Subject: a gripper that also turns the part

We supply handling components to builders of assembly and packing machines, who fit them into their own stations. Many of them turn small parts over between two stations, and today they stack a gripper under a separate rotary drive, with hoses winding round it. We want one compact air-driven module with two jaws that grips the part and swivels it. We expect to sell 600 a year.

Parts weigh up to 0.75 kg, measure up to 60 mm across and are held on the turning axis. At 6 bar we need 150 N of grip, both jaws together, 10 mm below the housing. Each jaw should move at least 4.5 mm there. The swivel must cover 190° with 0.76 Nm at 6 bar, and each end position must be settable over at least 80°. It should turn 180° in 0.5 s and return within 0.1°. Air lines must stand still. Supply can reach 8 bar.

Stations get knocked. With the swivel resting at its end, a jaw's tip must survive 340 N sideways, across its gripping direction. It must also take 200 N straight down.

The module has to fit within 160 x 60 x 130 mm and weigh no more than 1.1 kg. Our customers' brackets have four M4 screws on a 30 x 20 mm rectangle, with two 7 mm centring sleeves, and meet a long side of the module. Their fingers are held by two M3 countersunk screws, 9 mm apart. They use 4 mm round magnetic switches for the swivel, and inductive switches on 4 mm stems for the grip. Protection is IP40, at 5 to 60 °C.

The complete module should cost us no more than €520. It will be made by a precision machining shop, which has no budget for moulds or dies. One fitter builds each unit at a bench with hand tools.

The designer's answer:

## What the numbers ask

- **Holding:** 75 N a jaw at a friction of 0.1 holds 2 x 75 x 0.1 = 15 N. The part weighs 7.4 N.
- **Knock:** 340 N at an open jaw's tip, 21.7 mm off the axis, twists the swivel with 7.4 Nm, far above its drive torque. Toward the stop, the stop has to take it; the other way the swivel gives.
- **Return within 0.1°:** on an 8 mm gear radius that is 0.014 mm, so ordinary tooth play must not reach the end position.

## Turning 190° without play at the ends

| Swivel drive | At the brief's limits | Verdict |
|---|---|---|
| Rotary vane | Compact, but its cornered seal needs a mould, and adjustable damped stops need an extra arm | No |
| One double-acting rack | A plate and stop at both ends make 82 + 2 x 56 = 194 mm, against 160. Tooth play of 0.08 mm stays free at the end: 0.57° | No |
| Two single-acting racks, one each side of a pinion | Both stops at one end, 144 mm in all | Chosen |

The driven rack turns the pinion, and the pinion pushes the other rack onto its stop. Air keeps both meshes loaded there, so their play drops out.

The pinion has 20 teeth of module 0.8, so its pitch radius is 8 mm and 190° takes 26.5 mm of stroke. A 16 mm bore gives 0.6 x 201 = 121 N. I estimate 21 N of friction, which leaves 100 N x 8 mm = 0.80 Nm. A 15 mm bore would leave 85 N and 0.68 Nm, which is too little.

## Keeping the hoses still

A cylinder that turns with the jaws needs a rotary air feed. Three seals of 20 mm diameter, dragging perhaps 5 N each, would cost 0.15 Nm, and the swivel has 0.04 Nm to spare. So the grip cylinder stands on top of the body, and a 5 mm drawbar runs down through the hollow pinion. The drawbar turns with the head. A double-row angular contact bearing inside the piston lets the piston stand still. It carries 0.8 x 314 = 251 N at 8 bar, against a static rating of 950 N.

## Jaws the price allows

Sliding jaws would stay parallel, but they need ground guideways and wedges. The €520 aim decides for pivoted jaws: two bell cranks on bought 4 mm dowel pins. A driver on the drawbar has two trunnions, each in the fork of one jaw.

The arms are 17 mm to the trunnion and 17.5 mm to the rating point, so 150 N of grip needs 154 N of pull. A 20 mm piston with 5 mm rods gives 0.6 x 294.5 = 177 N; an 18 mm one would give 141 N. The stroke of 4.9 mm swings each jaw from 2.4° past parallel to 13.9° open, which is 5.1 mm at the rating point.

## Each axis, need against supply

| Axis | Needs | Has at 6 bar |
|---|---|---|
| Swivel | 0.76 Nm | 0.80 Nm, estimated |
| Grip piston | 154 N | 177 N, about 160 N after seals |
| Jaws together | 150 N | about 152 N after friction at pins and forks, estimated |

## Carrying the knock

The head hangs from the pinion on a 6901 bearing above and a 6001 below, 25.2 mm apart. The lower one sits in a boss that reaches into the rotary table, which saves height. With 340 N at the tip, 46.8 mm below the lower bearing, the upper takes 340 x 46.8 / 25.2 = 631 N and the lower 971 N. The tooth forces that come with the twist raise these to about 1300 and 1570 N at most, with the end set where they nearly line up with the knock. The bearings' static ratings are 1460 and 2360 N.

The twist puts 7400 / 8 = 925 N on the teeth, and 8 bar adds 161 N. Over the 9.8 mm of rack width at the pitch line, with a form factor of 0.32, the root stress is about 430 MPa, so the teeth are hardened. The table's 2 mm key sees about 360 MPa on its flank if the clamped joint gives no help. Normalised C45 yields at about 305 MPa, so before release the joint's share must be worked out, or the table quenched and tempered.

## Setting an end and landing on it

Each stop is an M14 sleeve with a hydraulic absorber inside, so angle and damping are set separately. The sleeve screws in 12.8 mm, or 91°. At 8 bar the rack puts 161 N x 5.5 mm = 0.9 J into the absorber. The turning part, fingers and head add less than 0.1 J. The absorber takes 3 J. The rack lands on the sleeve with 0.5 mm of absorber stroke left.

The sleeve's thread stands under pressure. A PTFE ring in the lock nut shuts the thread and an O-ring shuts the face, while the nut itself bears metal to metal.

## Pieces cut from stock

With no budget for moulds or dies, every made piece is cut from bar, rod or sheet. The mass limit settles the housings: a solid 82 x 52 x 31 mm block weighs 0.36 kg in aluminium and 1.04 kg in steel.

| Pieces | Material | Process and what it asks |
|---|---|---|
| Body, end plate, cylinder block, gripper head | Aluminium 6061-T6 | Milled. Straight air drillings, plugged at the back where they run through; cylinder bores hard anodised and polished |
| Bore caps, cylinder floor, cover, grip piston | Aluminium 6061-T6 | Turned; round forms |
| Lid, window fillers | Aluminium 6061-T6 | Laser cut; lid countersunk |
| Racks, drawbar | Stainless 420 | Turned and milled, induction hardened, ground |
| Pinion | 16MnCr5 | Turned, hobbed, case hardened, ground |
| Jaws, driver | 16MnCr5 | Jaws milled, driver turned; hardened and ground. The fork has a wheel relief |
| Rotary table, table nut | C45 | Turned; keyway broached |
| Stop sleeves | 42CrMo4 | Turned from heat-treated hexagon |
| Lock nuts, pivot nut, switching target | 11SMnPb30 | Turned |
| Sleeve thread seals | PTFE | Turned |

Bearings, bushes, absorbers, sealing nuts, O-rings, lip seals, guide rings, magnets, circlips, shims, pins and screws are bought. The O-rings and lip seals are nitrile, which suits 5 to 60 °C.

## Air and switches

Two M5 ports in the end plate feed the swivel, and two M3 ports in the cylinder block feed the grip. All four face the front and stand still. Apart from the grip's check valve, valves and throttles belong to the machine. A magnet in the front rack works 4 mm switches in two slots. A steel disc on the piston's upper rod works inductive switches, whose 4 mm stems stand in sockets in two windows. An empty window would be a hole of 10.5 x 14.5 mm, and IP40 must keep out a 1 mm wire. So each window carries a 2 mm filler plate until its switch goes in: the plate's tongue stands in the socket, and the bracket's screw catches it.

## Building and opening it

1. Slide both racks into the body, time them, and push the pinion in from below. Add the upper bearing, shim and circlip.
2. Set the cylinder floor and block on top, screwed from below. Key the table on and tighten its nut.
3. Lower in the piston with its bearing and drawbar. Add cover, circlip, target, window fillers and lid.
4. Screw on the finished head, and tighten the driver's nut between the open jaws against a screwdriver in the drawbar's slot.
5. Fit end plate, stops, absorbers and caps. Test for leaks at 8 bar.

For service, shut off the air and open the check valve's hand vent first: air trapped under the piston would throw the cover out once its circlip is off. With the driver's nut off, the piston lifts out at the top once lid, disc and cover are away, and four screws free the head whole.

## Check against the brief

| Target | Verdict |
|---|---|
| 160 x 60 x 130 mm | Met without the check valve, whose room is still to be found: 144 x 52 x 116.5 with parallel jaws; open jaws sweep 54.4 mm of width and reach 0.8 mm lower |
| 1.1 kg | Met without the check valve: 0.93 kg, which leaves 0.17 kg for it |
| 190°, each end settable over 80° | Met: 190° and 91° |
| 0.76 Nm | To be tested: 0.80 Nm estimated |
| 150 N grip, 0.75 kg part | To be tested: about 152 N with parallel jaws |
| 4.5 mm a jaw | Met: 5.1 mm |
| 180° in 0.5 s; 0.1° | To be tested |
| Still air lines; 8 bar | Lines met; pressure to be tested on every unit |
| 340 N sideways | To be tested once the key's joint is worked out; bearings have margin, the key has least. Pushed away from its stop, the swivel gives way |
| 200 N down | Met: with the air also driving the jaws outward at 8 bar, about 190 N on the worst M3 head screw, and 436 N along the upper bearing, which counts as about 320 N of its 1460 N |
| Bracket, fingers, switches | Met, if the bracket ends at least 7 mm above the jaw tips, and above the part: open jaws swing up to 1.2 mm past its face, a part 60 mm across 4 mm |
| IP40 | Missed at the jaw slot. The air chambers lie behind seals, and fillers shut the empty switch windows to gaps of 0.3 mm at most. With a switch in, its bracket has to shut the window, and that bracket is still to be drawn. Before release the buyer must say whether the jaw slot may stay open |
| 5 to 60 °C | To be tested; the seals' materials suit it |
| €520, 600 a year | Not costed; every piece and the check valve must be priced before release. Pivoted jaws, identical racks, standard bearings and no tooling serve it |

One weakness I don't accept: no spring holds the part if the air fails, so it can drop. Before release the grip's closing port must get a pilot-operated check valve with a hand vent; how long it holds 0.75 kg has to be tested, and its price and room worked out. The model still lacks this valve and its vent.

Trade-offs I accept:
- Grip falls with finger length, and the jaws tilt as they open.
- Above about 2 Nm each at 8 bar, the jaws give way.
- Away from its stops the swivel holds only what the air gives.
- The head can lift by up to 0.1 mm, the clearance over its upper bearing.
- The bearing seats face opposite ways, so the second needs its own set-up, held to 0.03 mm.

design.py (build123d, millimetres) builds the pieces and their assembly, and ends with product, the parts list, where each made piece names the folder of its shop programs. Its other words: bodies: what moves as one, the first standing still; joins: how the copies of a body hold; joints: a tree, each at 0 in the pose drawn; flexible: thin and springy; stops: copies that meet at the end of a range; loops: pins that close a linkage; couples: gears, screws, belts and cables; followers: pushed along until they touch; order: each copy with the way it comes from, and how far; show: about six seconds of the product at work; stands: false if it is held, hung or bolted down; mounted: what a wall, door or bench holds; along: threaded on before the wire is fixed; yearly: how many are made in a year; spec: the ratings, loads, sizes and flows of such a product; drives: what moves each axis; tools: tool points with their payload; tolerances: datums, sizes and fits that matter, by piece. Part 1 of 2:

FILE: design.py
"""Pneumatic rotary gripper module: a twin-rack swivel unit, and a two-jaw lever gripper worked through its hollow pinion."""
import math

from build123d import *


# ---- General
EDGE = 0.5  # edge chamfer and lead-in
BREAK = 0.3  # small lead-in
RUN = 0.06  # running clearance on a diameter
SLIP = 0.02  # locating clearance on a diameter
TIGHT = 0.03  # interference of a pressed pin
PITCH = {2: 0.4, 3: 0.5, 4: 0.7, 5: 0.8}  # ISO metric coarse threads
CLEAR = {3: 3.4, 4: 4.5}  # clearance holes
SPOT_D = 6  # counterbore for ISO 4762 M3
SINK_D = 6.8  # countersink for ISO 10642 M3
CORD, GLAND_W, GLAND_H = 1.5, 2, 1.2  # O-rings: cord, groove width, groove height
SLIDING_GLAND_H = 1.32  # 12% squeeze, for low friction on piston and rods
SEAL_LEAD, SEAL_RAMP = 0.4, 30  # seals enter their bores over a cone: on a side, and degrees
AIR_SLOT = (2, 0.5)  # lets air under a piston that lies on its stop
DOWEL_D, DOWEL_L, DOWEL_HOLE = 3, 10, 7

# ---- Swivel body; heights from the rack axes
BODY_L, BODY_W, BODY_UNDER, BODY_OVER, BODY_CHAMFER = 82, 52, 12.5, 18.5, 1.5
PAD_L, PAD_H = 56, 0.5
BORE_D, BORE_Y = 16, 13
SENSOR_X, SENSOR_TAP = 34.5, 6  # M3 for the bracket of the cam switches
SLOT_Z, SLOT_FROM, SLOT_TO, SLOT_ENTRY = 3, -37.3, 15.8, 5  # each slot ends in two round-bottomed entries
SLOT_D, SLOT_MOUTH, SLOT_AXIS, SLOT_LIP = 4.2, 3.6, 2.1, 0.4  # C-slot for 4 mm round magnetic switches
MOUNT_X, MOUNT_ZS, MOUNT_TAP, SLEEVE_SEAT = 15, (11.5, -8.5), 6, (7, 2)  # host face: M4 on 30 x 20, seats for 7 mm centring sleeves
LOWER_BEARING, UPPER_BEARING = (12, 28, 8), (12, 24, 6)
UPPER_SEAT, LOWER_SEAT, LOWER_FLOAT = 9, -8.8, 0.4  # shoulder of the fixed bearing; floor of the floating one's seat, and its room
PINION_ROOM, BOSS_D = 21, 32  # the boss carries the lower bearing down into the table
BLOCK_SCREW_X, BLOCK_SCREW_GRIP, BLOCK_DOWEL, BLOCK_DOWEL_HOLE = 18, 12, (16.5, 9), 5
M4_L, M3_L, LONG_M3_L, SUNK_L, BRACKET_SCREW_L = 16, 12, 18, 8, 5  # screw lengths

# ---- End plate, stops and caps
PLATE_T = 10
PLATE_M4, PLATE_M4_SPOT = (22.5, -9), (8.5, 4)  # (y, z); counterbore and its depth
PLATE_M4_OUT = 0.4  # the counterbores lie toward the corners, and leave a land of 1.1 round the lock nuts' O-rings
PLATE_M4_SEAT = (PLATE_M4[0] + PLATE_M4_OUT, PLATE_M4[1] - PLATE_M4_OUT)
PLATE_M3, PLATE_M3_SPOT = (16, 14.5), 3
PLATE_DOWEL_ZS, PLATE_DOWEL_IN = (0, 15), 3.5
PORT_D, PORT_ZS, PORT_TAP = 5, (10.5, -2), 5  # M5 air ports for push-in fittings with 4 mm studs: rear bore, front bore
PORT_THROUGH, CROSS_D, FEED_D, FEED_L = 9, 3, 1.5, 3.8  # air passages
BORE_RING, BORE_RING_SEAT = 17, 20
STOP_D, STOP_PITCH, STOP_L, STOP_AF, STOP_HEAD = 14, 1.5, 30.3, 20, 6
STOP_RELIEF = (12, 2.5)  # the sleeve screws in up to its head: 91 degrees of setting at each end
STOP_NOSE, STOP_BORE, STOP_TAP = (12, 1.5), 10.5, 16
LOCK_T, LOCK_TURN = 8, -7
LOCK_HOLE, LOCK_HOLE_DEPTH, LOCK_HOLE_Z, LOCK_HOLE_OFF = 2.5, 1.8, 5, 3.6  # for a hook spanner
# The lock nut bears on the plate metal to metal. In its seat a PTFE ring shuts the thread, and an O-ring, squeezed 20%, shuts the face.
LOCK_SEAT, THREAD_SEAL_H, THREAD_SEAL_TIGHT, LOCK_CORD, LOCK_GLAND_H = 16.5, 2.2, 0.05, 1, 0.8
THREAD_SEAL_BITE, THREAD_SEAL_CORE = 0.2, 12  # the ring's pitch diameter is this much under size, and its core is smaller than the sleeve's root
DAMPER_INSERT = (13, 2.5)  # the polyamide ring in the absorber's sealing nut
DAMPER_D, DAMPER_PITCH, DAMPER_TAIL, DAMPER_END_X, DAMPER_NUT = 10, 1, (8.7, 6.5), -97, (17, 8)
DAMPER_L, DAMPER_STROKE, DAMPER_ROD, DAMPER_BUTTON, DAMPER_COLLAR = 51.8, 6, (3, 12), (6, 3), (5, 2)
DAMPER_PUSH, DAMPER_KEY = 5.5, 3  # the rack lands on the sleeve before the absorber bottoms; socket for setting
CAP_D, CAP_H, CAP_HOLE, CAP_HOLE_PITCH, CAP_HOLE_DEPTH = 20, 6, 4.2, 13.5, 3.5
CAP_THREAD, CAP_PITCH, CAP_L, CAP_RELIEF = 18, 0.75, 3.3, (17, 0.9)  # short, so that the rack's tail ring stays on the bore
CAP_TAP, CAP_CORE = 4.5, 4.8

# ---- Racks and pinion; a rack's lengths count from the middle of its teeth
MODULE, TEETH, PRESSURE_ANGLE, BACKLASH, RACK_GAPS = 0.8, 20, 20, 0.04, 15
PITCH_R = MODULE * TEETH / 2
SWING, OVERTRAVEL = 190, 5
RACK_RATIO = math.radians(PITCH_R)  # mm a degree
RACK_D, RACK_LAND, RACK_FACE, RACK_END, RACK_TEETH_L = 14, 15.4, -28.2, 24.2, 40  # it rides on a guide ring at each end, its lands 0.3 off the bore
RACK_LINE = BORE_Y - PITCH_R
RACK_FLAT = RACK_LINE + MODULE
LIP_GROOVE, LIP_AT, LIP_H = (10, 3), -27.2, 2.5
GUIDE_GROOVE, GUIDE_W, GUIDE_Z, GUIDE_PLAY, GUIDE_GAP = (12.9, 2.6), 2.5, 22.1, 0.04, 1  # ISO 10766, 2.5 x 1.55; 50 N at 6 bar is 1.3 MPa on a ring
RACK_GROOVES = [(LIP_GROOVE[0], LIP_AT, LIP_AT + LIP_GROOVE[1]), *[(GUIDE_GROOVE[0], z - GUIDE_GROOVE[1] / 2, z + GUIDE_GROOVE[1] / 2) for z in (-GUIDE_Z, GUIDE_Z)]]
TAIL_VENT, VENT_D, VENT_Z = (3, 9), 2, 17.5  # lets the air behind the tail past its ring
MAGNET, MAGNET_SEAT, MAGNET_FLOOR, MAGNET_Z = (5, 3), 5.1, 3.9, -7
GEAR_W, SHOULDER_D, PINION_BORE, PINION_FOOT, PINION_TOP = 12, 13.8, 7, -28.5, 17.5
NUT_PITCH, NUT_RELIEF, PINION_THREAD_END = 0.75, (10.9, 1.1), -24.9  # M12 x 0.75
SHIM_T, CLIP_T, CLIP_SLOT, PINION_GROOVE = 0.5, 1, 1.1, 11.5  # DIN 988, DIN 471 and 472
KEY_W, KEY_L, KEY_SEAT, KEY_WAY, KEY_Z = 2, 6, 1.2, 7, -20.75  # DIN 6885
BUSH_L, LOWER_BUSH_Z = 5, -25

# ---- Rotary table
TABLE_D, TABLE_H, TABLE_GROOVE, TABLE_FLANK = 42, 10.3, (38.5, 3.3, 9.3), 0.8  # cam groove: diameter, from, to; rise of its flanks
TABLE_GAP = 0.7  # to the body's pad
TABLE_RECESS = (33, 6.3)  # for the body's boss: diameter, and the height of its floor
ADAPTER_Y, ADAPTER_SEAT = 17, (5, 1.5)  # M3 with sleeve seats, for the clamp adapter
TABLE_TAP = 4.4
TABLE_NUT = (14, 4.5)  # across flats, height

# ---- Gripper head and jaws
HEAD_L, HEAD_W, HEAD_H, HEAD_CHAMFER, HEAD_SLOT = 42, 30, 20, 2.5, (12, 16)
PIVOT_X, PIVOT_Z, PIVOT_D = 17, 7.5, 4
HEAD_SCREW, HEAD_SCREW_HOLE, HEAD_SCREW_SPOT, HEAD_DOWEL_Y = (13, 11), 3.2, 5, 11
HEAD_RECESS = (17, 5)
HEAD_DOWEL_IN = 6  # the dowels are pressed into the head and slip into the table, whose face stays clear for the socket on its nut
JAW_T, JAW_W, JAW_OUT, JAW_TOP, JAW_HEEL = 10, HEAD_SLOT[0] - 0.1, 16, 5.5, 4
JAW_HOLE, JAW_SINK, JAW_HOLE_ZS = 3.2, 7.2, (4, 13)  # fingers go on with M3 countersunk screws
JAW_BACK, JAW_DROP = HEAD_L / 2 - PIVOT_X, JAW_OUT + PIVOT_Z
ARM_L, ARM_UNDER, ARM_Y, ARM_ROOT, ARM_TIP = 20, 4.5, 3.35, 3.2, 1.5
FORK_W, FORK_RELIEF, PIVOT_PLAY = 4, (4.5, 14.5), 0.03
DRIVER_D, DRIVER_W, DRIVER_L, TRUNNION_D, DRIVER_HOLE = 11.5, 2 * (ARM_Y - EDGE), 11.6, FORK_W - 0.04, 3.1
DRIVER_H = 2 * (ARM_UNDER + 0.2)  # its nut stands below the arms, where a spanner reaches it with the jaws open
GRIP_POINT = 10  # the grip is rated this far below the head

# ---- Gripper cylinder; heights from the block's underside
BLOCK_L, BLOCK_W, BLOCK_H = 42, 30, 36
LID_T, LID_BACK, LID_SCREW = 2, 0.5, (16, 10)
WINDOW_W, WINDOW_FLOOR = 10.5, 21.5
WINDOW_YS = {1: -5.75, -1: -0.75}  # at the caps' end and at the stops' end
WINDOW_X, WINDOW_R, WINDOW_SILL = 13, 3.2, 29
GRIP_PORT_D, GRIP_PORT_ZS, GRIP_PORT_TAP = 3, (5, 15.5), 3.8  # M3 air ports: close, open
FIX_X, FIX_Z, FIX_HOLE, FIX_SPOT = 12.5, 9.7, 3.2, (6.4, 7)
BRACKET_X, BRACKET_Z, BRACKET_SPOT = 17.8, 18.2, 4.8
# A switch bracket, sold separately, stands with its 4 mm stem in a socket in the window's floor, is set for height, and is clamped by the screw's tip.
BRACKET_SOCKET, BRACKET_REACH = (4.1, 7.5), 5.75  # from the screw's seat to the socket's axis: screwed home, the tip stands 1.3 into the socket
BRACKET_SEATS = {side: y - BRACKET_REACH for side, y in WINDOW_YS.items()}
FILLER_TONGUE, FILLER_PLAY = (3.2, 6), 0.15  # shuts a window that has no switch; play on each side
CYL_D, CYL_FLOOR, COVER_D, COVER_T = 20, 4, 22, 5
# The cover's O-ring is 22.6 across: it passes windows and circlip groove untouched, and is first squeezed on the cone below them.
TARGET_ROOM, COVER_GROOVE, COVER_CLIP_T = 23, (24.1, 1.3), 1.2  # DIN 472
COVER_RAMP, COVER_BLEND = 20, 2  # ISO 3601-2: the cone's degrees, and the radius that blends it into the seat
CYL_RUN = 13.6  # above this the cylinder is wider, so that the piston's O-ring passes clear of the upper ports
OPEN, SHUT = 4.2, 0.7  # piston travel from parallel jaws
PISTON_D, PISTON_H, PISTON_RELIEF, PISTON_LAND, PISTON_BOSS = 19.88, 13, 18.5, (1.5, 5.5), (12, 0.5)
PISTON_RIM, PISTON_GROOVE, PISTON_ROOM, PISTON_ROD_L = 1, 14.6, (10, 12), 11.5
# Double-row angular contact bearing, static rating 950 N: the 250 N of thrust at 8 bar count as 190 N, either way.
PIVOT_BEARING = (5, 14, 7)
PIVOT_JOURNAL = PIVOT_BEARING[0] - SLIP / 2
ROD_D, ROD_HOLE = 5, 5.1
ROD_FLATS, FLAT_RUN_OUT = (4, 3.3), 4  # the flats run out on a radius, which lifts the floor's O-ring onto the rod
BAR_D, BAR_THREAD, BAR_FOOT, BAR_FOOT_THREAD, BAR_TIP, BAR_TIP_THREAD = ROD_D - 0.03, 3, 12.3, 4.5, 8.5, 6.5  # M3 at both ends
BAR_SLOT = (0.5, 0.8)  # as ISO 4766 M3: a screwdriver holds the drawbar while the driver's nut is turned
BAR_WASHER, BAR_NUT, BAR_NUT_L, BAR_NUT_RELIEF = (3.2, 7, 0.5), (8, 2.2), 6.8, (3.4, 2)  # ISO 7089; the sleeve nut's hexagon, journal and relief
FLOOR_PLAY, FLOOR_ROOMS = 0.1, ((19.6, 2.1), (13.5, 3.1))  # room for the pinion's circlip and end
TARGET_D, TARGET_T, TARGET_HOLE, TARGET_RECESS = 18, 2, 4.1, (9, 1)
TARGET_PIN, TARGET_GROOVE, TARGET_CLIP_T = (4, 2.1), (3.8, 0.5), 0.4  # DIN 471
TARGET_WEB = TARGET_T - TARGET_RECESS[1]
COVER_Z = CYL_FLOOR + PISTON_H + OPEN + SHUT
COVER_TOP = COVER_Z + COVER_T
FLOOR_SKIRT = BODY_OVER - UPPER_SEAT - UPPER_BEARING[2] - FLOOR_PLAY
PIVOT_SEAT = PISTON_RIM + CLIP_T + SHIM_T

# ---- Levels above the jaw tips, and places along the racks
Z_PIVOT = JAW_DROP
Z_TABLE = JAW_OUT + HEAD_H
Z_RACK = Z_TABLE + TABLE_H + TABLE_GAP + PAD_H + BODY_UNDER
Z_BLOCK = Z_RACK + BODY_OVER
Z_PISTON = Z_BLOCK + CYL_FLOOR + OPEN
Z_TARGET = Z_PISTON + PISTON_H + PISTON_ROD_L
Z_BAR = Z_PIVOT + DRIVER_H / 2
BAR_L = Z_PISTON + PIVOT_SEAT - BAR_WASHER[2] - Z_BAR
BAR_TOP = BAR_L + BAR_TIP
LOWER_SHOULDER = LOWER_SEAT - LOWER_FLOAT
BOSS_FACE = LOWER_SHOULDER - LOWER_BEARING[2]
X_PLATE = -BODY_L / 2
X_PORT = X_PLATE - PLATE_T / 2
X_RACK = RACK_RATIO * (SWING / 2 - OVERTRAVEL)
X_STOP = RACK_FACE - RACK_RATIO * SWING / 2
X_STOP_HEAD = X_STOP - STOP_L - STOP_HEAD

ON_END = (Align.CENTER, Align.CENTER, Align.MIN)
HANGING = (Align.CENTER, Align.CENTER, Align.MAX)


def both(a, b):
    return [(a, b), (-a, b)]


def outline(points, plane=Plane.XY):
    with BuildSketch(plane) as sketch:
        with BuildLine():
            Polyline(*points, close=True)
        make_face()
    return sketch.sketch


def half_section(points):
    """The half section of a round piece, from (diameter, z) corners."""
    return outline([(d / 2, z) for d, z in points], Plane.XZ)


def face_at(origin, normal):
    return Plane(origin, z_dir=normal).location


def drill_depth(d, thread):
    """How deep the core hole of a blind thread goes."""
    return round(thread + 2 * PITCH[d], 1)


def thread_depth(d, engaged):
    """How deep a thread goes that takes so much of a screw."""
    return round(engaged + 1.7 * PITCH[d], 1)


def tapped_hole(d, depth):
    Hole(d / 2, depth)
    Hole((d - PITCH[d]) / 2, drill_depth(d, depth))


def drill_point(d):
    return d / 2 / math.tan(math.radians(118 / 2))


def drilled_hole(d, depth):
    Hole(d / 2, depth)
    with Locations((0, 0, -depth)):
        Cone(0, d / 2, drill_point(d), align=HANGING, mode=Mode.SUBTRACT)


def chamfered_mouth(d, size=BREAK):
    Cone(d / 2, d / 2 + size, size, align=HANGING, mode=Mode.SUBTRACT)


def reamed_hole(d, depth, lead=BREAK):
    Hole(d / 2, depth)
    chamfered_mouth(d, lead)


def seal_bore(d, depth):
    Hole(d / 2, depth)
    Cone(d / 2, d / 2 + SEAL_LEAD, SEAL_LEAD_L, align=HANGING, mode=Mode.SUBTRACT)


def hexagon(af):
    with BuildSketch() as sketch:
        RegularPolygon(af / 2, 6, major_radius=False)
    return sketch.sketch


def hexagon_chamfer(af):
    """The 30 degree cut that takes the corners off a hexagon: its two diameters and its depth."""
    face, over = af - 0.4, 1.2 * af
    return face, over, (over - face) / 2 * math.tan(math.radians(30))


def hexagon_chamfers(af, z0, z1):
    face, over, drop = hexagon_chamfer(af)
    return half_section([(0, z0), (face, z0), (over, z0 + drop), (over, z1 - drop), (face, z1), (0, z1)])


def body_section():
    y, low, c = BODY_W / 2, -BODY_UNDER, BODY_CHAMFER
    return [(y - c, low), (y, low + c), (y, BODY_OVER - c), (y - c, BODY_OVER), (c - y, BODY_OVER), (-y, BODY_OVER - c), (-y, low + c), (c - y, low)]


def feed_holes():
    """Start and direction of the two slanted drillings from the end plate's bore seats to its ports."""
    holes = []
    for y, turn in ((BORE_Y, 90), (-BORE_Y, 180 - math.degrees(math.atan2(PORT_ZS[1], PLATE_T)))):
        out = Vector(0, math.cos(math.radians(turn)), math.sin(math.radians(turn)))
        start = Vector(-GLAND_H - (BORE_RING - STOP_D) / 4, y, 0) + out * (BORE_RING + STOP_D) / 4
        holes.append((start, (out - Vector(1, 0, 0)).normalized()))
    return holes


BODY_M4_TAP = thread_depth(4, M4_L - PLATE_T + PLATE_M4_SPOT[1])
BODY_M3_TAP = thread_depth(3, M3_L - PLATE_T + PLATE_M3_SPOT)
BLOCK_TAP = thread_depth(3, LONG_M3_L - BLOCK_SCREW_GRIP)
LID_TAP = thread_depth(3, SUNK_L - LID_T)
SEAL_LEAD_L = SEAL_LEAD / math.tan(math.radians(SEAL_RAMP))
COVER_LEAD_L = SEAL_LEAD / math.tan(math.radians(COVER_RAMP))


# ================================================================ Swivel unit
def make_swivel_body():
    x, y, pad = BODY_L / 2, BODY_W / 2, -BODY_UNDER - PAD_H
    with BuildPart() as body:
        extrude(outline(body_section(), Plane.YZ), amount=x, both=True)
        chamfer([e for f in body.faces().filter_by(Axis.X) for e in f.edges()], EDGE)
        foot = y - BODY_CHAMFER
        extrude(outline([(foot, -BODY_UNDER), (-foot, -BODY_UNDER), (PAD_H - foot, pad), (foot - PAD_H, pad)], Plane.YZ), amount=PAD_L / 2, both=True)
        chamfer(body.faces().sort_by(Axis.Z)[0].edges().filter_by(Axis.Y), BREAK)
        with Locations((0, 0, pad)):
            Cylinder(BOSS_D / 2, pad - BOSS_FACE, align=HANGING)
        # Cylinder bores, with a lead-in for the seals at one end and the caps' threads at the other
        with Locations(*[face_at((-x, by, 0), (-1, 0, 0)) for by in (-BORE_Y, BORE_Y)]):
            seal_bore(BORE_D, BODY_L)
        with Locations(*[face_at((x, by, 0), (1, 0, 0)) for by in (-BORE_Y, BORE_Y)]):
            Hole(CAP_THREAD / 2, CAP_TAP)
            Hole((CAP_THREAD - CAP_PITCH) / 2, CAP_CORE)
        # Room of the pinion, and the bearing seats
        with Locations((0, 0, BODY_OVER)):
            Hole(PINION_ROOM / 2)
            reamed_hole(UPPER_BEARING[1], BODY_OVER - UPPER_SEAT, EDGE)
        with Locations(face_at((0, 0, BOSS_FACE), (0, 0, -1))):
            reamed_hole(LOWER_BEARING[1], LOWER_SEAT - BOSS_FACE)
        # Screws and dowel of the cylinder block
        with Locations(*[face_at((sx, 0, BOSS_FACE), (0, 0, -1)) for sx in (-BLOCK_SCREW_X, BLOCK_SCREW_X)]):
            Hole(CLEAR[3] / 2)
            Hole(SPOT_D / 2, BODY_OVER - BLOCK_SCREW_GRIP - BOSS_FACE)
        with Locations((*BLOCK_DOWEL, BODY_OVER)):
            reamed_hole(DOWEL_D - TIGHT, DOWEL_HOLE)
        # Screws and dowels of the end plate
        for d, at, depth in ((4, PLATE_M4, BODY_M4_TAP), (3, PLATE_M3, BODY_M3_TAP)):
            with Locations(*[face_at((-x, *p), (-1, 0, 0)) for p in both(*at)]):
                tapped_hole(d, depth)
        with Locations(*[face_at((-x, 0, z), (-1, 0, 0)) for z in PLATE_DOWEL_ZS]):
            reamed_hole(DOWEL_D - TIGHT, DOWEL_L - PLATE_DOWEL_IN + 1)
        with Locations(*[face_at((sx, 0, -BODY_UNDER), (0, 0, -1)) for sx in (-SENSOR_X, SENSOR_X)]):
            tapped_hole(3, SENSOR_TAP)
            chamfered_mouth(3)
        # Host face
        with Locations(*[face_at((mx, y, MOUNT_ZS[1]), (0, 1, 0)) for mx in (-MOUNT_X, MOUNT_X)]):
            tapped_hole(4, MOUNT_TAP)
            chamfered_mouth(4)
        with Locations(*[face_at((mx, y, MOUNT_ZS[0]), (0, 1, 0)) for mx in (-MOUNT_X, MOUNT_X)]):
            tapped_hole(4, MOUNT_TAP + SLEEVE_SEAT[1])
            Hole(SLEEVE_SEAT[0] / 2, SLEEVE_SEAT[1])
            chamfered_mouth(SLEEVE_SEAT[0])
        # Sensor slots
        with BuildSketch(Plane.YZ.offset(SLOT_FROM)):
            with Locations((SLOT_AXIS - y, -SLOT_Z), (SLOT_AXIS - y, SLOT_Z)):
                Circle(SLOT_D / 2)
                Rectangle(SLOT_D, SLOT_MOUTH, align=(Align.MAX, Align.CENTER))
            with Locations((-y, -SLOT_Z), (-y, SLOT_Z)):
                Trapezoid(SLOT_MOUTH + 4 * SLOT_LIP, 2 * SLOT_LIP, 45, rotation=-90)
        extrude(amount=SLOT_TO - SLOT_FROM, mode=Mode.SUBTRACT)
        with Locations(*[face_at((sx, -y, z), (0, -1, 0)) for sx in (SLOT_FROM, SLOT_TO) for z in (-SLOT_Z, SLOT_Z)]):
            Hole(SLOT_ENTRY / 2, SLOT_AXIS)
            chamfered_mouth(SLOT_ENTRY)
            with Locations((0, 0, -SLOT_AXIS)):
                Sphere(SLOT_ENTRY / 2, mode=Mode.SUBTRACT)
    return body.part


def make_end_plate():
    """Its inner face lies at x = 0."""
    y, mid = BODY_W / 2, -PLATE_T / 2
    with BuildPart() as plate:
        extrude(outline(body_section(), Plane.YZ), amount=PLATE_T, dir=(-1, 0, 0))
        chamfer([e for f in plate.faces().filter_by(Axis.X) for e in f.edges()], EDGE)
        # Threads of the stops, O-ring seats and the air room round each sleeve
        with Locations(*[face_at((0, by, 0), (1, 0, 0)) for by in (-BORE_Y, BORE_Y)]):
            Hole(STOP_D / 2)
            Hole(BORE_RING_SEAT / 2, GLAND_H)
            with Locations((0, 0, -GLAND_H)):
                Cone(STOP_D / 2, BORE_RING / 2, (BORE_RING - STOP_D) / 2, align=HANGING, mode=Mode.SUBTRACT)
        for at, d, depth in ((PLATE_M4, CLEAR[4], PLATE_T), (PLATE_M4_SEAT, *PLATE_M4_SPOT), (PLATE_M3, CLEAR[3], PLATE_T), (PLATE_M3, SPOT_D, PLATE_M3_SPOT)):
            with Locations(*[face_at((-PLATE_T, *p), (-1, 0, 0)) for p in both(*at)]):
                Hole(d / 2, depth)
        with Locations(*[face_at((0, 0, z), (1, 0, 0)) for z in PLATE_DOWEL_ZS]):
            reamed_hole(DOWEL_D + SLIP, PLATE_DOWEL_IN + 1)
        with Locations(*[face_at((mid, -y, z), (0, -1, 0)) for z in PORT_ZS]):
            tapped_hole(PORT_D, PORT_TAP)
        # The lower port's core hole runs out into the front stop's thread, which stands under the same air
        with Locations(face_at((mid, -y, PORT_ZS[1]), (0, -1, 0))):
            Hole((PORT_D - PITCH[PORT_D]) / 2, PORT_THROUGH)
        # The upper port crosses to the rear bore, and is plugged at the back
        with Locations(face_at((mid, y, PORT_ZS[0]), (0, 1, 0))):
            tapped_hole(PORT_D, PORT_TAP)
            Hole(CROSS_D / 2)
        with Locations(*[face_at(start - way * EDGE, way) for start, way in feed_holes()]):
            Cylinder(FEED_D / 2, FEED_L + EDGE, align=ON_END, mode=Mode.SUBTRACT)
    return plate.part


def make_bore_cap():
    relief_d, relief_w = CAP_RELIEF
    with BuildPart() as cap:
        revolve(half_section([(0, -CAP_L), (CAP_THREAD, -CAP_L), (CAP_THREAD, -relief_w), (relief_d, -relief_w), (relief_d, 0), (CAP_D, 0), (CAP_D, CAP_H), (0, CAP_H)]), Axis.Z)
        chamfer(cap.faces().sort_by(Axis.Z)[0].edges(), BREAK)
        chamfer(cap.faces().sort_by(Axis.Z)[-1].edges(), EDGE)
        with Locations(*[(x, 0, CAP_H) for x in (-CAP_HOLE_PITCH / 2, CAP_HOLE_PITCH / 2)]):
            drilled_hole(CAP_HOLE, CAP_HOLE_DEPTH)
    return cap.part


def make_rack_piston():
    """Along z, the teeth toward +y. It is slim between its guide rings, to pass the pinion at both ends of the stroke"""
    slope, step = math.tan(math.radians(PRESSURE_ANGLE)), math.pi * MODULE
    half = (step / 2 + BACKLASH) / 2
    root, tip = half - 1.25 * MODULE * slope, half + 2 * MODULE * slope
    with BuildPart() as rack:
        revolve(half_section([(0, RACK_FACE), (RACK_LAND, RACK_FACE), (RACK_LAND, -GUIDE_Z), (RACK_D, -GUIDE_Z), (RACK_D, GUIDE_Z), (RACK_LAND, GUIDE_Z), (RACK_LAND, RACK_END),
                              (0, RACK_END)]), Axis.Z)
        chamfer([rack.faces().sort_by(Axis.Z)[end].edge() for end in (0, -1)], BREAK)
        for d, z0, z1 in RACK_GROOVES:
            revolve(half_section([(d, z0), (BORE_D, z0), (BORE_D, z1), (d, z1)]), Axis.Z, mode=Mode.SUBTRACT)
        with Locations((0, RACK_FLAT, 0)):
            Box(BORE_D, BORE_D, RACK_TEETH_L, align=(Align.CENTER, Align.MIN, Align.CENTER), mode=Mode.SUBTRACT)
        with BuildSketch(Plane.YZ):
            with Locations(*[(RACK_LINE, (k - RACK_GAPS // 2) * step) for k in range(RACK_GAPS)]):
                Polygon((-1.25 * MODULE, root), (-1.25 * MODULE, -root), (2 * MODULE, -tip), (2 * MODULE, tip), align=None)
        extrude(amount=BORE_D, both=True, mode=Mode.SUBTRACT)
        with Locations(face_at((0, -RACK_D / 2, MAGNET_Z), (0, -1, 0))):
            Hole(MAGNET_SEAT / 2, RACK_D / 2 - MAGNET_FLOOR)
        with Locations((0, 0, RACK_END)):
            drilled_hole(*TAIL_VENT)
        with Locations(face_at((0, -RACK_D / 2, VENT_Z), (0, -1, 0))):
            Hole(VENT_D / 2, RACK_D / 2)
    return rack.part


def pinion_teeth():
    alpha = math.radians(PRESSURE_ANGLE)
    base, tip, root = PITCH_R * math.cos(alpha), PITCH_R + MODULE, PITCH_R - 1.25 * MODULE

    def flank(r, side):
        roll = math.acos(min(base / r, 1))
        a = (math.pi * MODULE / 2 - BACKLASH) / (2 * PITCH_R) + math.tan(alpha) - alpha - math.tan(roll) + roll
        return r * math.cos(a), side * r * math.sin(a)

    radii = [base + (tip - base) * (k / 5) ** 1.5 for k in range(6)]
    with BuildSketch() as tooth:
        with BuildLine():
            for side in (-1, 1):
                Line((0, 0), flank(base, side))
                Spline(*[flank(r, side) for r in radii])
            ThreePointArc(flank(tip, -1), (tip, 0), flank(tip, 1))
        make_face()
    with BuildSketch() as gear:
        Circle(root)
        with PolarLocations(0, TEETH):
            add(tooth.sketch)
    return gear.sketch


PINION_CLIP = UPPER_SEAT + UPPER_BEARING[2] + SHIM_T


def make_pinion():
    """Hollow, for the drawbar; z = 0 is the middle of its teeth"""
    d, (relief_d, relief_w), clip = LOWER_BEARING[0], NUT_RELIEF, PINION_CLIP + CLIP_T - CLIP_SLOT
    with BuildPart() as pinion:
        revolve(half_section([(0, PINION_FOOT), (d, PINION_FOOT), (d, PINION_THREAD_END), (relief_d, PINION_THREAD_END), (relief_d, PINION_THREAD_END + relief_w),
                              (d, PINION_THREAD_END + relief_w), (d, LOWER_SHOULDER), (SHOULDER_D, LOWER_SHOULDER), (SHOULDER_D, UPPER_SEAT), (d, UPPER_SEAT),
                              (d, clip), (PINION_GROOVE, clip), (PINION_GROOVE, clip + CLIP_SLOT), (d, clip + CLIP_SLOT), (d, PINION_TOP), (0, PINION_TOP)]), Axis.Z)
        chamfer(pinion.faces().sort_by(Axis.Z)[0].edges(), EDGE)
        chamfer(pinion.faces().sort_by(Axis.Z)[-1].edges(), BREAK)
        extrude(pinion_teeth(), amount=GEAR_W / 2, both=True)
        tips, end = 2 * (PITCH_R + MODULE), GEAR_W / 2
        revolve(half_section([(tips - 2 * EDGE, end), (tips + 2 * EDGE, end - 2 * EDGE), (tips + 2 * EDGE, end)]), Axis.Z, mode=Mode.SUBTRACT)  # leads the teeth into the racks
        with Locations((0, 0, PINION_TOP), face_at((0, 0, PINION_FOOT), (0, 0, -1))):
            reamed_hole(PINION_BORE, PINION_TOP - PINION_FOOT)
        with BuildSketch(Plane.YZ.offset(d / 2 - KEY_SEAT)):
            with Locations((0, KEY_Z)):
                SlotOverall(KEY_L, KEY_W, rotation=90)
        extrude(amount=KEY_W, mode=Mode.SUBTRACT)
    return pinion.part


def make_rotary_table():
    (groove_d, low, high), (recess_d, floor), bore = TABLE_GROOVE, TABLE_RECESS, LOWER_BEARING[0] + SLIP
    with BuildPart() as table:
        revolve(half_section([(bore, 0), (TABLE_D - 2 * BREAK, 0), (TABLE_D, BREAK), (TABLE_D, low), (groove_d, low + TABLE_FLANK), (groove_d, high - TABLE_FLANK), (TABLE_D, high),
                              (TABLE_D, TABLE_H), (recess_d, TABLE_H), (recess_d, floor), (bore + 2 * BREAK, floor), (bore, floor - BREAK)]), Axis.Z)
        Box(KEY_WAY, KEY_W, floor, align=(Align.MIN, Align.CENTER, Align.MIN), mode=Mode.SUBTRACT)
        with Locations(Rotation(180, 0, 0)):
            with GridLocations(2 * HEAD_SCREW[0], 2 * HEAD_SCREW[1], 2, 2):
                tapped_hole(3, TABLE_TAP)
            with Locations((0, -HEAD_DOWEL_Y), (0, HEAD_DOWEL_Y)):
                reamed_hole(DOWEL_D + SLIP, floor)
            with Locations((0, -ADAPTER_Y), (0, ADAPTER_Y)):
                tapped_hole(3, TABLE_TAP)
                Hole(ADAPTER_SEAT[0] / 2, ADAPTER_SEAT[1])
    return table.part


def make_table_nut():
    """Clamps table, shim and lower bearing on the pinion"""
    af, height = TABLE_NUT
    with BuildPart() as nut:
        extrude(hexagon(af), amount=height)
        revolve(hexagon_chamfers(af, 0, height), Axis.Z, mode=Mode.INTERSECT)
        Hole(LOWER_BEARING[0] / 2)
    return nut.part


def make_stop_sleeve():
    """The rack lands on its nose, at z = 0; the absorber screws into it."""
    (nose_d, nose_l), (relief_d, relief_w), top = STOP_NOSE, STOP_RELIEF, STOP_L + STOP_HEAD
    with BuildPart() as sleeve:
        with Locations((0, 0, STOP_L)):
            add(extrude(hexagon(STOP_AF), amount=STOP_HEAD, mode=Mode.PRIVATE))
        revolve(hexagon_chamfers(STOP_AF, STOP_L, top), Axis.Z, mode=Mode.INTERSECT)
        revolve(half_section([(0, 0), (nose_d, 0), (nose_d, nose_l), (STOP_D, nose_l + (STOP_D - nose_d) / 2), (STOP_D, STOP_L - relief_w), (relief_d, STOP_L - relief_w),
                              (relief_d, STOP_L), (0, STOP_L)]), Axis.Z)
        Box(2 * STOP_D, *AIR_SLOT, align=ON_END, mode=Mode.SUBTRACT)
        Hole(STOP_BORE / 2, top - STOP_TAP)
        Hole(DAMPER_D / 2)
    return sleeve.part


def make_stop_lock_nut():
    with BuildPart() as nut:
        extrude(hexagon(STOP_AF), amount=LOCK_T)
        revolve(hexagon_chamfers(STOP_AF, 0, LOCK_T), Axis.Z, mode=Mode.INTERSECT)
        Hole(STOP_D / 2)
        Hole(LOCK_SEAT / 2, LOCK_GLAND_H + THREAD_SEAL_H)  # seat of the thread seal and the O-ring
        with PolarLocations(0, 6):
            with Locations(face_at((-LOCK_HOLE_OFF, -STOP_AF / 2, LOCK_HOLE_Z), (0, -1, 0))):
                Hole(LOCK_HOLE / 2, LOCK_HOLE_DEPTH)
    return nut.part


def make_sleeve_thread_seal():
    """Its thread is cut narrow and deep, and presses on the sleeve's flanks and roots"""
    with BuildPart() as seal:
        Cylinder((LOCK_SEAT + THREAD_SEAL_TIGHT) / 2, THREAD_SEAL_H, align=ON_END)
        chamfer(seal.faces().sort_by(Axis.Z)[-1].edges(), BREAK)
        Hole(STOP_D / 2)
    return seal.part


# ================================================================ Gripper cylinder
def make_cylinder_block():
    y = BLOCK_W / 2
    with BuildPart() as block:
        Box(BLOCK_L, BLOCK_W, BLOCK_H, align=ON_END)
        chamfer(block.edges().filter_by(Axis.Z), BREAK)
        # Cylinder, seat of the cover with its lead-in, and circlip groove
        with Locations(Rotation(180, 0, 0)):
            reamed_hole(CYL_D, BLOCK_H, EDGE)
        with Locations((0, 0, BLOCK_H)):
            Hole(TARGET_ROOM / 2, BLOCK_H - COVER_TOP)
            chamfered_mouth(TARGET_ROOM, EDGE)
        with BuildSketch(Plane.XZ) as seat:
            r, throat = COVER_D / 2, COVER_TOP - COVER_LEAD_L
            Polygon((0, COVER_Z), (r, COVER_Z), (r, throat), (r + SEAL_LEAD, COVER_TOP), (0, COVER_TOP), align=None)
            fillet(seat.vertices().sort_by_distance((r, throat))[0], COVER_BLEND)
        revolve(axis=Axis.Z, mode=Mode.SUBTRACT)
        with Locations((0, 0, CYL_RUN + SEAL_LEAD_L)):
            seal_bore(CYL_D, CYL_RUN)
            Cylinder(CYL_D / 2 + SEAL_LEAD, COVER_Z - CYL_RUN, align=ON_END, mode=Mode.SUBTRACT)
        with Locations((0, 0, COVER_TOP)):
            Cylinder(COVER_GROOVE[0] / 2, COVER_GROOVE[1], align=ON_END, mode=Mode.SUBTRACT)
        # Windows for the switch brackets; above the sill they look at the target
        for floor, inner in ((WINDOW_FLOOR, WINDOW_X), (WINDOW_SILL, 0)):
            with BuildSketch(Plane.XY.offset(floor)):
                with Locations(*[(side * (inner + BLOCK_L / 2), wy) for side, wy in WINDOW_YS.items()]):
                    RectangleRounded(BLOCK_L, WINDOW_W, WINDOW_R)
            extrude(amount=BLOCK_H, mode=Mode.SUBTRACT)
        for side in (-1, 1):
            with Locations(*[face_at((0, side * y, z), (0, side, 0)) for z in GRIP_PORT_ZS]):
                Hole(GRIP_PORT_D / 2, GRIP_PORT_TAP)
                Hole((GRIP_PORT_D - PITCH[GRIP_PORT_D]) / 2, y)
        with Locations(*[face_at((x, -y, FIX_Z), (0, -1, 0)) for x in (-FIX_X, FIX_X)]):
            Hole(FIX_HOLE / 2)
            Hole(FIX_SPOT[0] / 2, FIX_SPOT[1])
        # Sockets of the switch brackets; each screw's thread runs out into its socket
        for side, seat in BRACKET_SEATS.items():
            with Locations((side * BRACKET_X, WINDOW_YS[side], WINDOW_FLOOR)):
                Hole(BRACKET_SOCKET[0] / 2, BRACKET_SOCKET[1])
            with Locations(face_at((side * BRACKET_X, -y, BRACKET_Z), (0, -1, 0))):
                Hole(BRACKET_SPOT / 2, y + seat)
                Hole(2 / 2, y + WINDOW_YS[side])
        # Threads for the lid and the body's screws, and the dowel
        with Locations(*[(side * LID_SCREW[0], side * LID_SCREW[1], BLOCK_H) for side in (-1, 1)]):
            tapped_hole(3, LID_TAP)
        with Locations(*[face_at((x, 0, 0), (0, 0, -1)) for x in (-BLOCK_SCREW_X, BLOCK_SCREW_X)]):
            tapped_hole(3, BLOCK_TAP)
        with Locations(face_at((*BLOCK_DOWEL, 0), (0, 0, -1))):
            reamed_hole(DOWEL_D + SLIP, BLOCK_DOWEL_HOLE)
    return block.part


def make_lid():
    with BuildPart() as lid:
        with BuildSketch():
            RectangleRounded(BLOCK_L - 2 * LID_BACK, BLOCK_W - 2 * LID_BACK, EDGE)
        extrude(amount=LID_T)
        with Locations(*[(side * LID_SCREW[0], side * LID_SCREW[1], LID_T) for side in (-1, 1)]):
            CounterSinkHole(CLEAR[3] / 2, SINK_D / 2, counter_sink_angle=90)
    return lid.part


def make_window_filler():
    """Cut from the lid's sheet. Its tongue stands in the bracket's socket, where the screw's tip catches the notch; z = 0 is the window's floor"""
    tongue_w, tongue_l = FILLER_TONGUE
    with BuildPart() as filler:
        with BuildSketch(Plane.YZ):
            Rectangle(WINDOW_W - 2 * FILLER_PLAY, BLOCK_H - WINDOW_FLOOR - FILLER_PLAY, align=(Align.CENTER, Align.MIN))
            Rectangle(tongue_w, tongue_l, align=(Align.CENTER, Align.MAX))
            with Locations((BRACKET_SCREW_L - BRACKET_REACH + FILLER_PLAY, BRACKET_Z - WINDOW_FLOOR)):
                Rectangle(tongue_w, 2 + 2 * FILLER_PLAY, align=(Align.MAX, Align.CENTER), mode=Mode.SUBTRACT)
        extrude(amount=LID_T / 2, both=True)
    return filler.part


def gland(d, z, height=GLAND_H, outside=True):
    """The section of an O-ring groove with its middle at z, for a sealing face of diameter d."""
    floor, past = (d - 2 * height, d + 1) if outside else (d + 2 * height, d - 1)
    return half_section([(floor, z - GLAND_W / 2), (past, z - GLAND_W / 2), (past, z + GLAND_W / 2), (floor, z + GLAND_W / 2)])


FLOOR_GLAND, COVER_GLAND, PISTON_GLAND = CYL_FLOOR / 2, COVER_T / 2, sum(PISTON_LAND) / 2


def make_cylinder_floor():
    """Centres the block on the body, seals the drawbar and limits the fixed bearing's lift to 0.1"""
    skirt, spigot = UPPER_BEARING[1] - SLIP, CYL_D - SLIP
    with BuildPart() as floor:
        Cylinder(skirt / 2, FLOOR_SKIRT, align=HANGING)
        Cylinder(spigot / 2, CYL_FLOOR, align=ON_END)
        chamfer([floor.faces().sort_by(Axis.Z)[end].edge() for end in (0, -1)], BREAK)
        Hole(ROD_HOLE / 2)
        with Locations((0, 0, -FLOOR_SKIRT)):
            for d, depth in FLOOR_ROOMS:
                Hole(d / 2, depth)
        revolve(gland(CYL_D, FLOOR_GLAND), Axis.Z, mode=Mode.SUBTRACT)
        revolve(gland(ROD_D, FLOOR_GLAND, SLIDING_GLAND_H, outside=False), Axis.Z, mode=Mode.SUBTRACT)
        with Locations((0, 0, CYL_FLOOR)):
            Box(2 * CYL_D, *AIR_SLOT, align=HANGING, mode=Mode.SUBTRACT)
    return floor.part


def make_cylinder_cover():
    """The same either way up"""
    with BuildPart() as cover:
        Cylinder((COVER_D - SLIP) / 2, COVER_T, align=ON_END)
        chamfer(cover.edges().filter_by(GeomType.CIRCLE), BREAK)
        with Locations((0, 0, COVER_T), Rotation(180, 0, 0)):
            reamed_hole(ROD_HOLE, COVER_T)
        revolve(gland(COVER_D, COVER_GLAND), Axis.Z, mode=Mode.SUBTRACT)
        revolve(gland(ROD_D, COVER_GLAND, SLIDING_GLAND_H, outside=False), Axis.Z, mode=Mode.SUBTRACT)
    return cover.part


def make_grip_piston():
    """A closed cup over the pivot bearing, with the target's rod on top"""
    d, (low, high), (boss_d, boss_h), top = PISTON_D, PISTON_LAND, PISTON_BOSS, PISTON_H + PISTON_ROD_L
    ramp = (d - PISTON_RELIEF) / 2
    with BuildPart() as piston:
        revolve(half_section([(0, 0), (PISTON_RELIEF, 0), (PISTON_RELIEF, low - ramp), (d, low), (d, high), (PISTON_RELIEF, high + ramp), (PISTON_RELIEF, PISTON_H - boss_h),
                              (boss_d, PISTON_H - boss_h), (boss_d, PISTON_H), (ROD_D, PISTON_H), (ROD_D, top), (0, top)]), Axis.Z)
        chamfer(piston.faces().sort_by(Axis.Z)[-1].edges(), BREAK)
        # Pin and circlip groove of the target, slimmer than the cover's O-ring
        (pin_d, pin_l), (groove_d, groove_w), clip = TARGET_PIN, TARGET_GROOVE, top + TARGET_WEB
        revolve(half_section([(0, top), (pin_d, top), (pin_d, clip), (groove_d, clip), (groove_d, clip + groove_w), (pin_d, clip + groove_w), (pin_d, top + pin_l), (0, top + pin_l)]), Axis.Z)
        chamfer(piston.faces().sort_by(Axis.Z)[-1].edges(), BREAK / 2)
        revolve(gland(CYL_D, PISTON_GLAND, SLIDING_GLAND_H), Axis.Z, mode=Mode.SUBTRACT)
        with Locations(Rotation(180, 0, 0)):
            reamed_hole(PIVOT_BEARING[1], PIVOT_SEAT + PIVOT_BEARING[2])
            Hole(PISTON_ROOM[0] / 2, PISTON_ROOM[1])
        with Locations((0, 0, PISTON_RIM)):
            Cylinder(PISTON_GROOVE / 2, CLIP_SLOT, align=ON_END, mode=Mode.SUBTRACT)
    return piston.part


def make_switching_target():
    """Steel disc for the inductive switches. A circlip holds it, since the piston is free to turn"""
    with BuildPart() as target:
        Cylinder(TARGET_D / 2, TARGET_T, align=ON_END)
        chamfer(target.faces().sort_by(Axis.Z)[-1].edges(), BREAK)
        with Locations((0, 0, TARGET_T)):
            CounterBoreHole(TARGET_HOLE / 2, TARGET_RECESS[0] / 2, TARGET_RECESS[1])
    return target.part


def make_drawbar():
    """z = 0 is the shoulder of the driver"""
    across, length = ROD_FLATS
    with BuildPart() as bar:
        Cylinder(BAR_D / 2, BAR_L, align=ON_END)
        chamfer(bar.faces().sort_by(Axis.Z)[0].edges(), BREAK)  # leads through the floor's O-ring
        Cylinder(BAR_THREAD / 2, BAR_FOOT, align=HANGING)
        Cylinder(BAR_THREAD / 2, BAR_TOP, align=ON_END)
        chamfer([bar.faces().sort_by(Axis.Z)[end].edge() for end in (0, -1)], BREAK)
        with BuildSketch(Plane.XZ):
            with Locations(*both(across / 2 + BAR_FOOT / 2, length + FLAT_RUN_OUT)):
                RectangleRounded(BAR_FOOT, BAR_FOOT + length, FLAT_RUN_OUT, align=(Align.CENTER, Align.MAX))
        extrude(amount=ROD_D, both=True, mode=Mode.SUBTRACT)  # flats for the bench vise
        with Locations((0, 0, -BAR_FOOT)):
            Box(BAR_SLOT[0], ROD_D, BAR_SLOT[1], align=ON_END, mode=Mode.SUBTRACT)
    return bar.part


def make_pivot_nut():
    """A sleeve nut: the journal of the pivot bearing, whose inner ring it clamps on the drawbar's washer. z = 0 is under its head"""
    af, height = BAR_NUT
    with BuildPart() as nut:
        extrude(hexagon(af), amount=height)
        revolve(hexagon_chamfers(af, -height, height), Axis.Z, mode=Mode.INTERSECT)
        Cylinder(PIVOT_JOURNAL / 2, BAR_NUT_L, align=HANGING)
        chamfer(nut.faces().sort_by(Axis.Z)[0].edges(), BREAK)
        Hole(BAR_THREAD / 2)
        with Locations((0, 0, -BAR_NUT_L)):
            Hole(BAR_NUT_RELIEF[0] / 2, BAR_NUT_RELIEF[1])
    return nut.part


# ================================================================ Gripper head
def make_gripper_head():
    slot_w, slot_h = HEAD_SLOT
    with BuildPart() as head:
        Box(HEAD_L, HEAD_W, HEAD_H, align=ON_END)
        chamfer(head.edges().filter_by(Axis.Z), BREAK)
        y, c = HEAD_W / 2, HEAD_CHAMFER
        extrude(outline([(c - y, 0), (y - c, 0), (y, c), (y, HEAD_H), (-y, HEAD_H), (-y, c)], Plane.YZ), amount=HEAD_L, both=True, mode=Mode.INTERSECT)
        Box(2 * HEAD_L, slot_w, slot_h, align=ON_END, mode=Mode.SUBTRACT)
        with Locations(*[face_at((x, y, PIVOT_Z), (0, 1, 0)) for x in (-PIVOT_X, PIVOT_X)]):
            reamed_hole(PIVOT_D - TIGHT, HEAD_W)
        with GridLocations(2 * HEAD_SCREW[0], 2 * HEAD_SCREW[1], 2, 2):
            Hole(HEAD_SCREW_HOLE / 2)
            Hole(SPOT_D / 2, HEAD_SCREW_SPOT)
        with Locations((0, -HEAD_DOWEL_Y, HEAD_H), (0, HEAD_DOWEL_Y, HEAD_H)):
            reamed_hole(DOWEL_D - TIGHT, HEAD_H)
        with Locations((0, 0, HEAD_H)):
            Hole(HEAD_RECESS[0] / 2, HEAD_RECESS[1])  # room for the table nut, open to the slot
    return head.part


def make_jaw():
    """A bell crank about the origin. Its forked arm lies to one side, so that the two jaws pass each other."""
    inner = JAW_BACK - JAW_T
    with BuildPart() as jaw:
        with BuildSketch(Plane.XZ) as side:
            Polygon((inner, -JAW_DROP), (JAW_BACK, -JAW_DROP), (JAW_BACK, JAW_TOP), (-ARM_L, JAW_TOP), (-ARM_L, -ARM_UNDER), (inner, -ARM_UNDER), align=None)
            fillet(side.vertices().sort_by_distance((JAW_BACK, JAW_TOP))[0], JAW_HEEL)
            fillet(side.vertices().sort_by_distance((inner, -ARM_UNDER))[0], ARM_ROOT)
            fillet(side.vertices().group_by(Axis.X)[0], ARM_TIP)
            # Fork for the driver's trunnion, with a relief for the grinding wheel
            with Locations((-FORK_RELIEF[1], 0)):
                Circle(FORK_RELIEF[0] / 2, mode=Mode.SUBTRACT)
                Rectangle(ARM_L, FORK_W, align=(Align.MAX, Align.CENTER), mode=Mode.SUBTRACT)
        extrude(amount=JAW_W / 2, both=True)
        with BuildSketch():
            with Locations((inner, ARM_Y)):
                RectangleRounded(ARM_L, JAW_W, EDGE, align=(Align.MAX, Align.MAX))
        extrude(amount=JAW_DROP, both=True, mode=Mode.SUBTRACT)
        with Locations(*[face_at((0, s * JAW_W / 2, 0), (0, s, 0)) for s in (-1, 1)]):
            reamed_hole(PIVOT_D + PIVOT_PLAY, JAW_W)
        with Locations(*[face_at((JAW_BACK, 0, z - JAW_DROP), (1, 0, 0)) for z in JAW_HOLE_ZS]):
            CounterSinkHole(JAW_HOLE / 2, JAW_SINK / 2, JAW_T + 1, counter_sink_angle=90)
    return jaw.part


def make_driver():
    """Joins the drawbar to both forks; the trunnions lie along z"""
    with BuildPart() as driver:
        Cylinder(TRUNNION_D / 2, DRIVER_L)
        chamfer(driver.edges().filter_by(GeomType.CIRCLE), BREAK)
        Cylinder(DRIVER_D / 2, DRIVER_W)
        fillet([e for e in driver.edges(Select.NEW).filter_by(GeomType.CIRCLE) if e.radius < DRIVER_H / 2], EDGE)
        Box(2 * DRIVER_D, DRIVER_H, 2 * DRIVER_L, mode=Mode.INTERSECT)
        with Locations(Rotation(90, 0, 0)):
            Hole(DRIVER_HOLE / 2)
    return driver.part


# ================================================================ Bought parts
def make_absorber_body():
    """Hydraulic shock absorber; z = 0 is its tail."""
    (tail_d, tail_l), (rod_d, rod_l), (collar_d, collar_l) = DAMPER_TAIL, DAMPER_ROD, DAMPER_COLLAR
    with BuildPart() as body:
        revolve(half_section([(0, 0), (tail_d, 0), (tail_d, tail_l), (DAMPER_D, tail_l + (DAMPER_D - tail_d) / 2), (DAMPER_D, DAMPER_L), (0, DAMPER_L)]), Axis.Z)
        chamfer([body.faces().sort_by(Axis.Z)[end].edge() for end in (0, -1)], EDGE)
        extrude(hexagon(DAMPER_KEY), amount=DAMPER_KEY, mode=Mode.SUBTRACT)
        with Locations((0, 0, DAMPER_L)):
            Hole((rod_d + RUN) / 2, rod_l)
        with Locations((0, 0, X_STOP - DAMPER_END_X - DAMPER_BUTTON[1] - rod_l + DAMPER_PUSH)):
            Cylinder((collar_d + RUN) / 2, collar_l + DAMPER_STROKE, align=HANGING, mode=Mode.SUBTRACT)
    return body.part


def make_absorber_plunger():
    """z = 0 is the face of its button"""
    with BuildPart() as plunger:
        z = 0
        for d, length in (DAMPER_BUTTON, DAMPER_ROD, DAMPER_COLLAR):
            with Locations((0, 0, z)):
                Cylinder(d / 2, length, align=HANGING)
            z -= length
        chamfer(plunger.faces().sort_by(Axis.Z)[-1].edges(), EDGE)
    return plunger.part


def make_lip_seal():
    """Heel at z = 0, lips toward -z, drawn a little into bore and groove"""
    inner, outer, bite = LIP_GROOVE[0], BORE_D, 0.5
    with BuildPart() as seal:
        revolve(half_section([(inner, 0), (outer - bite, 0), (outer + bite, BREAK - LIP_H), (outer - bite, -LIP_H), (outer - 4 * bite, -LIP_H / 2), (inner + 4 * bite, -LIP_H / 2),
                              (inner + bite, -LIP_H), (inner - bite, BREAK - LIP_H)]), Axis.Z)
    return seal.part

def make_guide_ring():
    """Split, to go over the rack's lands"""
    with BuildPart() as ring:
        Cylinder((BORE_D - GUIDE_PLAY) / 2, GUIDE_W)
        Hole(GUIDE_GROOVE[0] / 2)
        Box(BORE_D, GUIDE_GAP, 2 * GUIDE_W, align=(Align.MIN, Align.CENTER, Align.CENTER), mode=Mode.SUBTRACT)
    return ring.part


def make_sealing_nut():
    af, height = DAMPER_NUT
    with BuildPart() as nut:
        extrude(hexagon(af), amount=height)
        revolve(hexagon_chamfers(af, 0, height), Axis.Z, mode=Mode.INTERSECT)
        Hole(DAMPER_D / 2)
        Hole(DAMPER_INSERT[0] / 2, DAMPER_INSERT[1])
    return nut.part


def make_ring(bore, outside, height):
    with BuildPart() as ring:
        Cylinder(outside / 2, height, align=ON_END)
        Hole(bore / 2)
    return ring.part


def make_o_ring(bore, cord=CORD):
    """Drawn at the middle of its gland, so a little off its free bore"""
    with BuildPart() as ring:
        Torus((bore + cord) / 2, cord / 2)
    return ring.part


def make_bearing_inner(bore, outside, width):
    with BuildPart() as ring:
        Cylinder((bore + 0.3 * (outside - bore)) / 2, width, align=ON_END)
        Hole(bore / 2)
        chamfer(ring.edges().filter_by(GeomType.CIRCLE), 0.15)
    return ring.part


def make_bearing_outer(bore, outside, width):
    """With its balls and shields, which stand back from the faces."""
    shield, land = bore + 0.3 * (outside - bore) + 0.1, outside - 0.27 * (outside - bore)
    with BuildPart() as ring:
        revolve(half_section([(shield, BREAK), (land, BREAK), (land, 0), (outside, 0), (outside, width), (land, width), (land, width - BREAK), (shield, width - BREAK)]), Axis.Z)
        chamfer(ring.edges().filter_by(GeomType.CIRCLE).group_by(SortBy.RADIUS)[-1], 0.2)
    return ring.part


def make_bore_circlip(groove, lug, back, hole, gap, thickness=CLIP_T):
    outer = groove / 2
    reach, across = outer - lug + hole, gap / 2 + hole
    turn = math.asin(across / reach)
    with BuildPart() as ring:
        with BuildSketch() as flat:
            Circle(outer + back)
            with Locations((0, -0.2 * back)):
                Circle(outer - 0.8 * back, mode=Mode.SUBTRACT)
            with Locations(Rotation(0, 0, math.degrees(turn))):
                with Locations((-gap / 4, -outer)):
                    Rectangle(2 * hole + gap / 2, 2 * lug)
            mirror(about=Plane.YZ)
            Circle(outer, mode=Mode.INTERSECT)
            Rectangle(gap, 2 * outer, align=(Align.CENTER, Align.MAX), mode=Mode.SUBTRACT)
            fillet(flat.vertices(), 0.2 * back)
            with Locations(*both(across, -reach * math.cos(turn))):
                Circle(hole / 2, mode=Mode.SUBTRACT)  # for the pliers
        extrude(amount=thickness)
    return ring.part


def make_shaft_circlip(groove, lug, back, hole, wide, gap, thickness=CLIP_T):
    inner, across = groove / 2, (gap + wide) / 2
    with BuildPart() as ring:
        with BuildSketch() as flat:
            with Locations((0, 0.2 * back)):
                Circle(inner + 0.8 * back)
            with Locations(*both(across, -0.6 * inner)):
                Rectangle(wide, inner + lug, align=(Align.CENTER, Align.MAX))
            Circle(inner + lug, mode=Mode.INTERSECT)
            Circle(inner, mode=Mode.SUBTRACT)
            Rectangle(gap, inner + 2 * lug, align=(Align.CENTER, Align.MAX), mode=Mode.SUBTRACT)
            fillet(flat.vertices(), 0.15 * back)
            with Locations(*both(across, -math.sqrt((inner + lug - hole) ** 2 - across**2))):
                Circle(hole / 2, mode=Mode.SUBTRACT)  # for the pliers
        extrude(amount=thickness)
    return ring.part


def make_shim(bore, outside):
    with BuildPart() as shim:
        Cylinder((outside - RUN) / 2, SHIM_T, align=ON_END)
        Hole((bore + RUN) / 2)
    return shim.part


def make_bush():
    with BuildPart() as bush:
        Cylinder(PINION_BORE / 2, BUSH_L, align=ON_END)
        Hole(ROD_D / 2)
        chamfer(bush.edges().filter_by(GeomType.CIRCLE), 0.2)
        Box(0.15, PINION_BORE, 3 * BUSH_L, align=(Align.CENTER, Align.MAX, Align.CENTER), mode=Mode.SUBTRACT)  # the butt joint
    return bush.part


def make_pin(d, length):
    with BuildPart() as pin:
        Cylinder(d / 2, length, align=ON_END)
        chamfer(pin.edges().filter_by(GeomType.CIRCLE), 0.08 * d)
    return pin.part


def make_magnet():
    with BuildPart() as magnet:
        Cylinder(MAGNET[0] / 2, MAGNET[1], align=ON_END)
        chamfer(magnet.edges().filter_by(GeomType.CIRCLE), 0.2)
    return magnet.part


def make_key():
    with BuildPart() as key:
        with BuildSketch(Plane.YZ):
            SlotOverall(KEY_L, KEY_W, rotation=90)
        extrude(amount=KEY_W)
    return key.part


def make_nut(d, af, height):
    with BuildPart() as nut:
        extrude(hexagon(af), amount=height)
        revolve(hexagon_chamfers(af, 0, height), Axis.Z, mode=Mode.INTERSECT)
        Hole(d / 2)
    return nut.part


def make_cap_screw(d, length):
    head, key = {2: (3.8, 1.5), 3: (5.5, 2.5), 4: (7, 3)}[d]
    with BuildPart() as screw:
        Cylinder(head / 2, d, align=ON_END)
        Cylinder(d / 2, length, align=HANGING)
        chamfer([screw.faces().sort_by(Axis.Z)[end].edge() for end in (0, -1)], 0.1 * d)
        extrude(Plane.XY.offset(d) * hexagon(key), amount=-0.55 * d, mode=Mode.SUBTRACT)
    return screw.part


def make_countersunk_screw():
    with BuildPart() as screw:
        revolve(half_section([(0, 0), (6.72, 0), (3, -1.86), (3, BREAK - SUNK_L), (3 - 2 * BREAK, -SUNK_L), (0, -SUNK_L)]), Axis.Z)
        extrude(hexagon(2), amount=-1.3, mode=Mode.SUBTRACT)
    return screw.part


def make_plug(d, length, key):
    with BuildPart() as plug:
        Cylinder(d / 2, length, align=HANGING)
        chamfer(plug.faces().sort_by(Axis.Z)[0].edges(), 0.12 * d)
        extrude(hexagon(key), amount=-0.39 * length, mode=Mode.SUBTRACT)
    return plug.part


# ================================================================ Assembly
def up(z, x=0, y=0, turn=0):
    return Location((x, y, z), (0, 0, turn))


def down(z, x=0, y=0):
    return Location((x, y, z), (180, 0, 0))


def along_bore(x, y, way, z=0, turn=0):
    """On a line parallel to the racks, the piece's z pointing that way along x."""
    return Location((x, y, Z_RACK + z), (0, 90 * way, 0)) * Rotation(0, 0, turn)


BORES = (-BORE_Y, BORE_Y)
RACKS = (along_bore(-X_RACK, -BORE_Y, 1), along_bore(X_RACK, BORE_Y, 1, turn=180))
FRONT_GAP = RACK_RATIO * OVERTRAVEL

if __name__ == "__main__":
    rack, guide_ring, jaw, cap = make_rack_piston(), make_guide_ring(), make_jaw(), make_bore_cap()
    sleeve, lock_nut = make_stop_sleeve(), make_stop_lock_nut()
    absorber, plunger, absorber_nut = make_absorber_body(), make_absorber_plunger(), make_sealing_nut()
    lip_seal, magnet, bush, dowel, pivot_pin = make_lip_seal(), make_magnet(), make_bush(), make_pin(DOWEL_D, DOWEL_L), make_pin(PIVOT_D, HEAD_W)
    bore_ring, rod_ring = make_o_ring(BORE_RING), make_o_ring(ROD_D + SLIDING_GLAND_H - CORD)
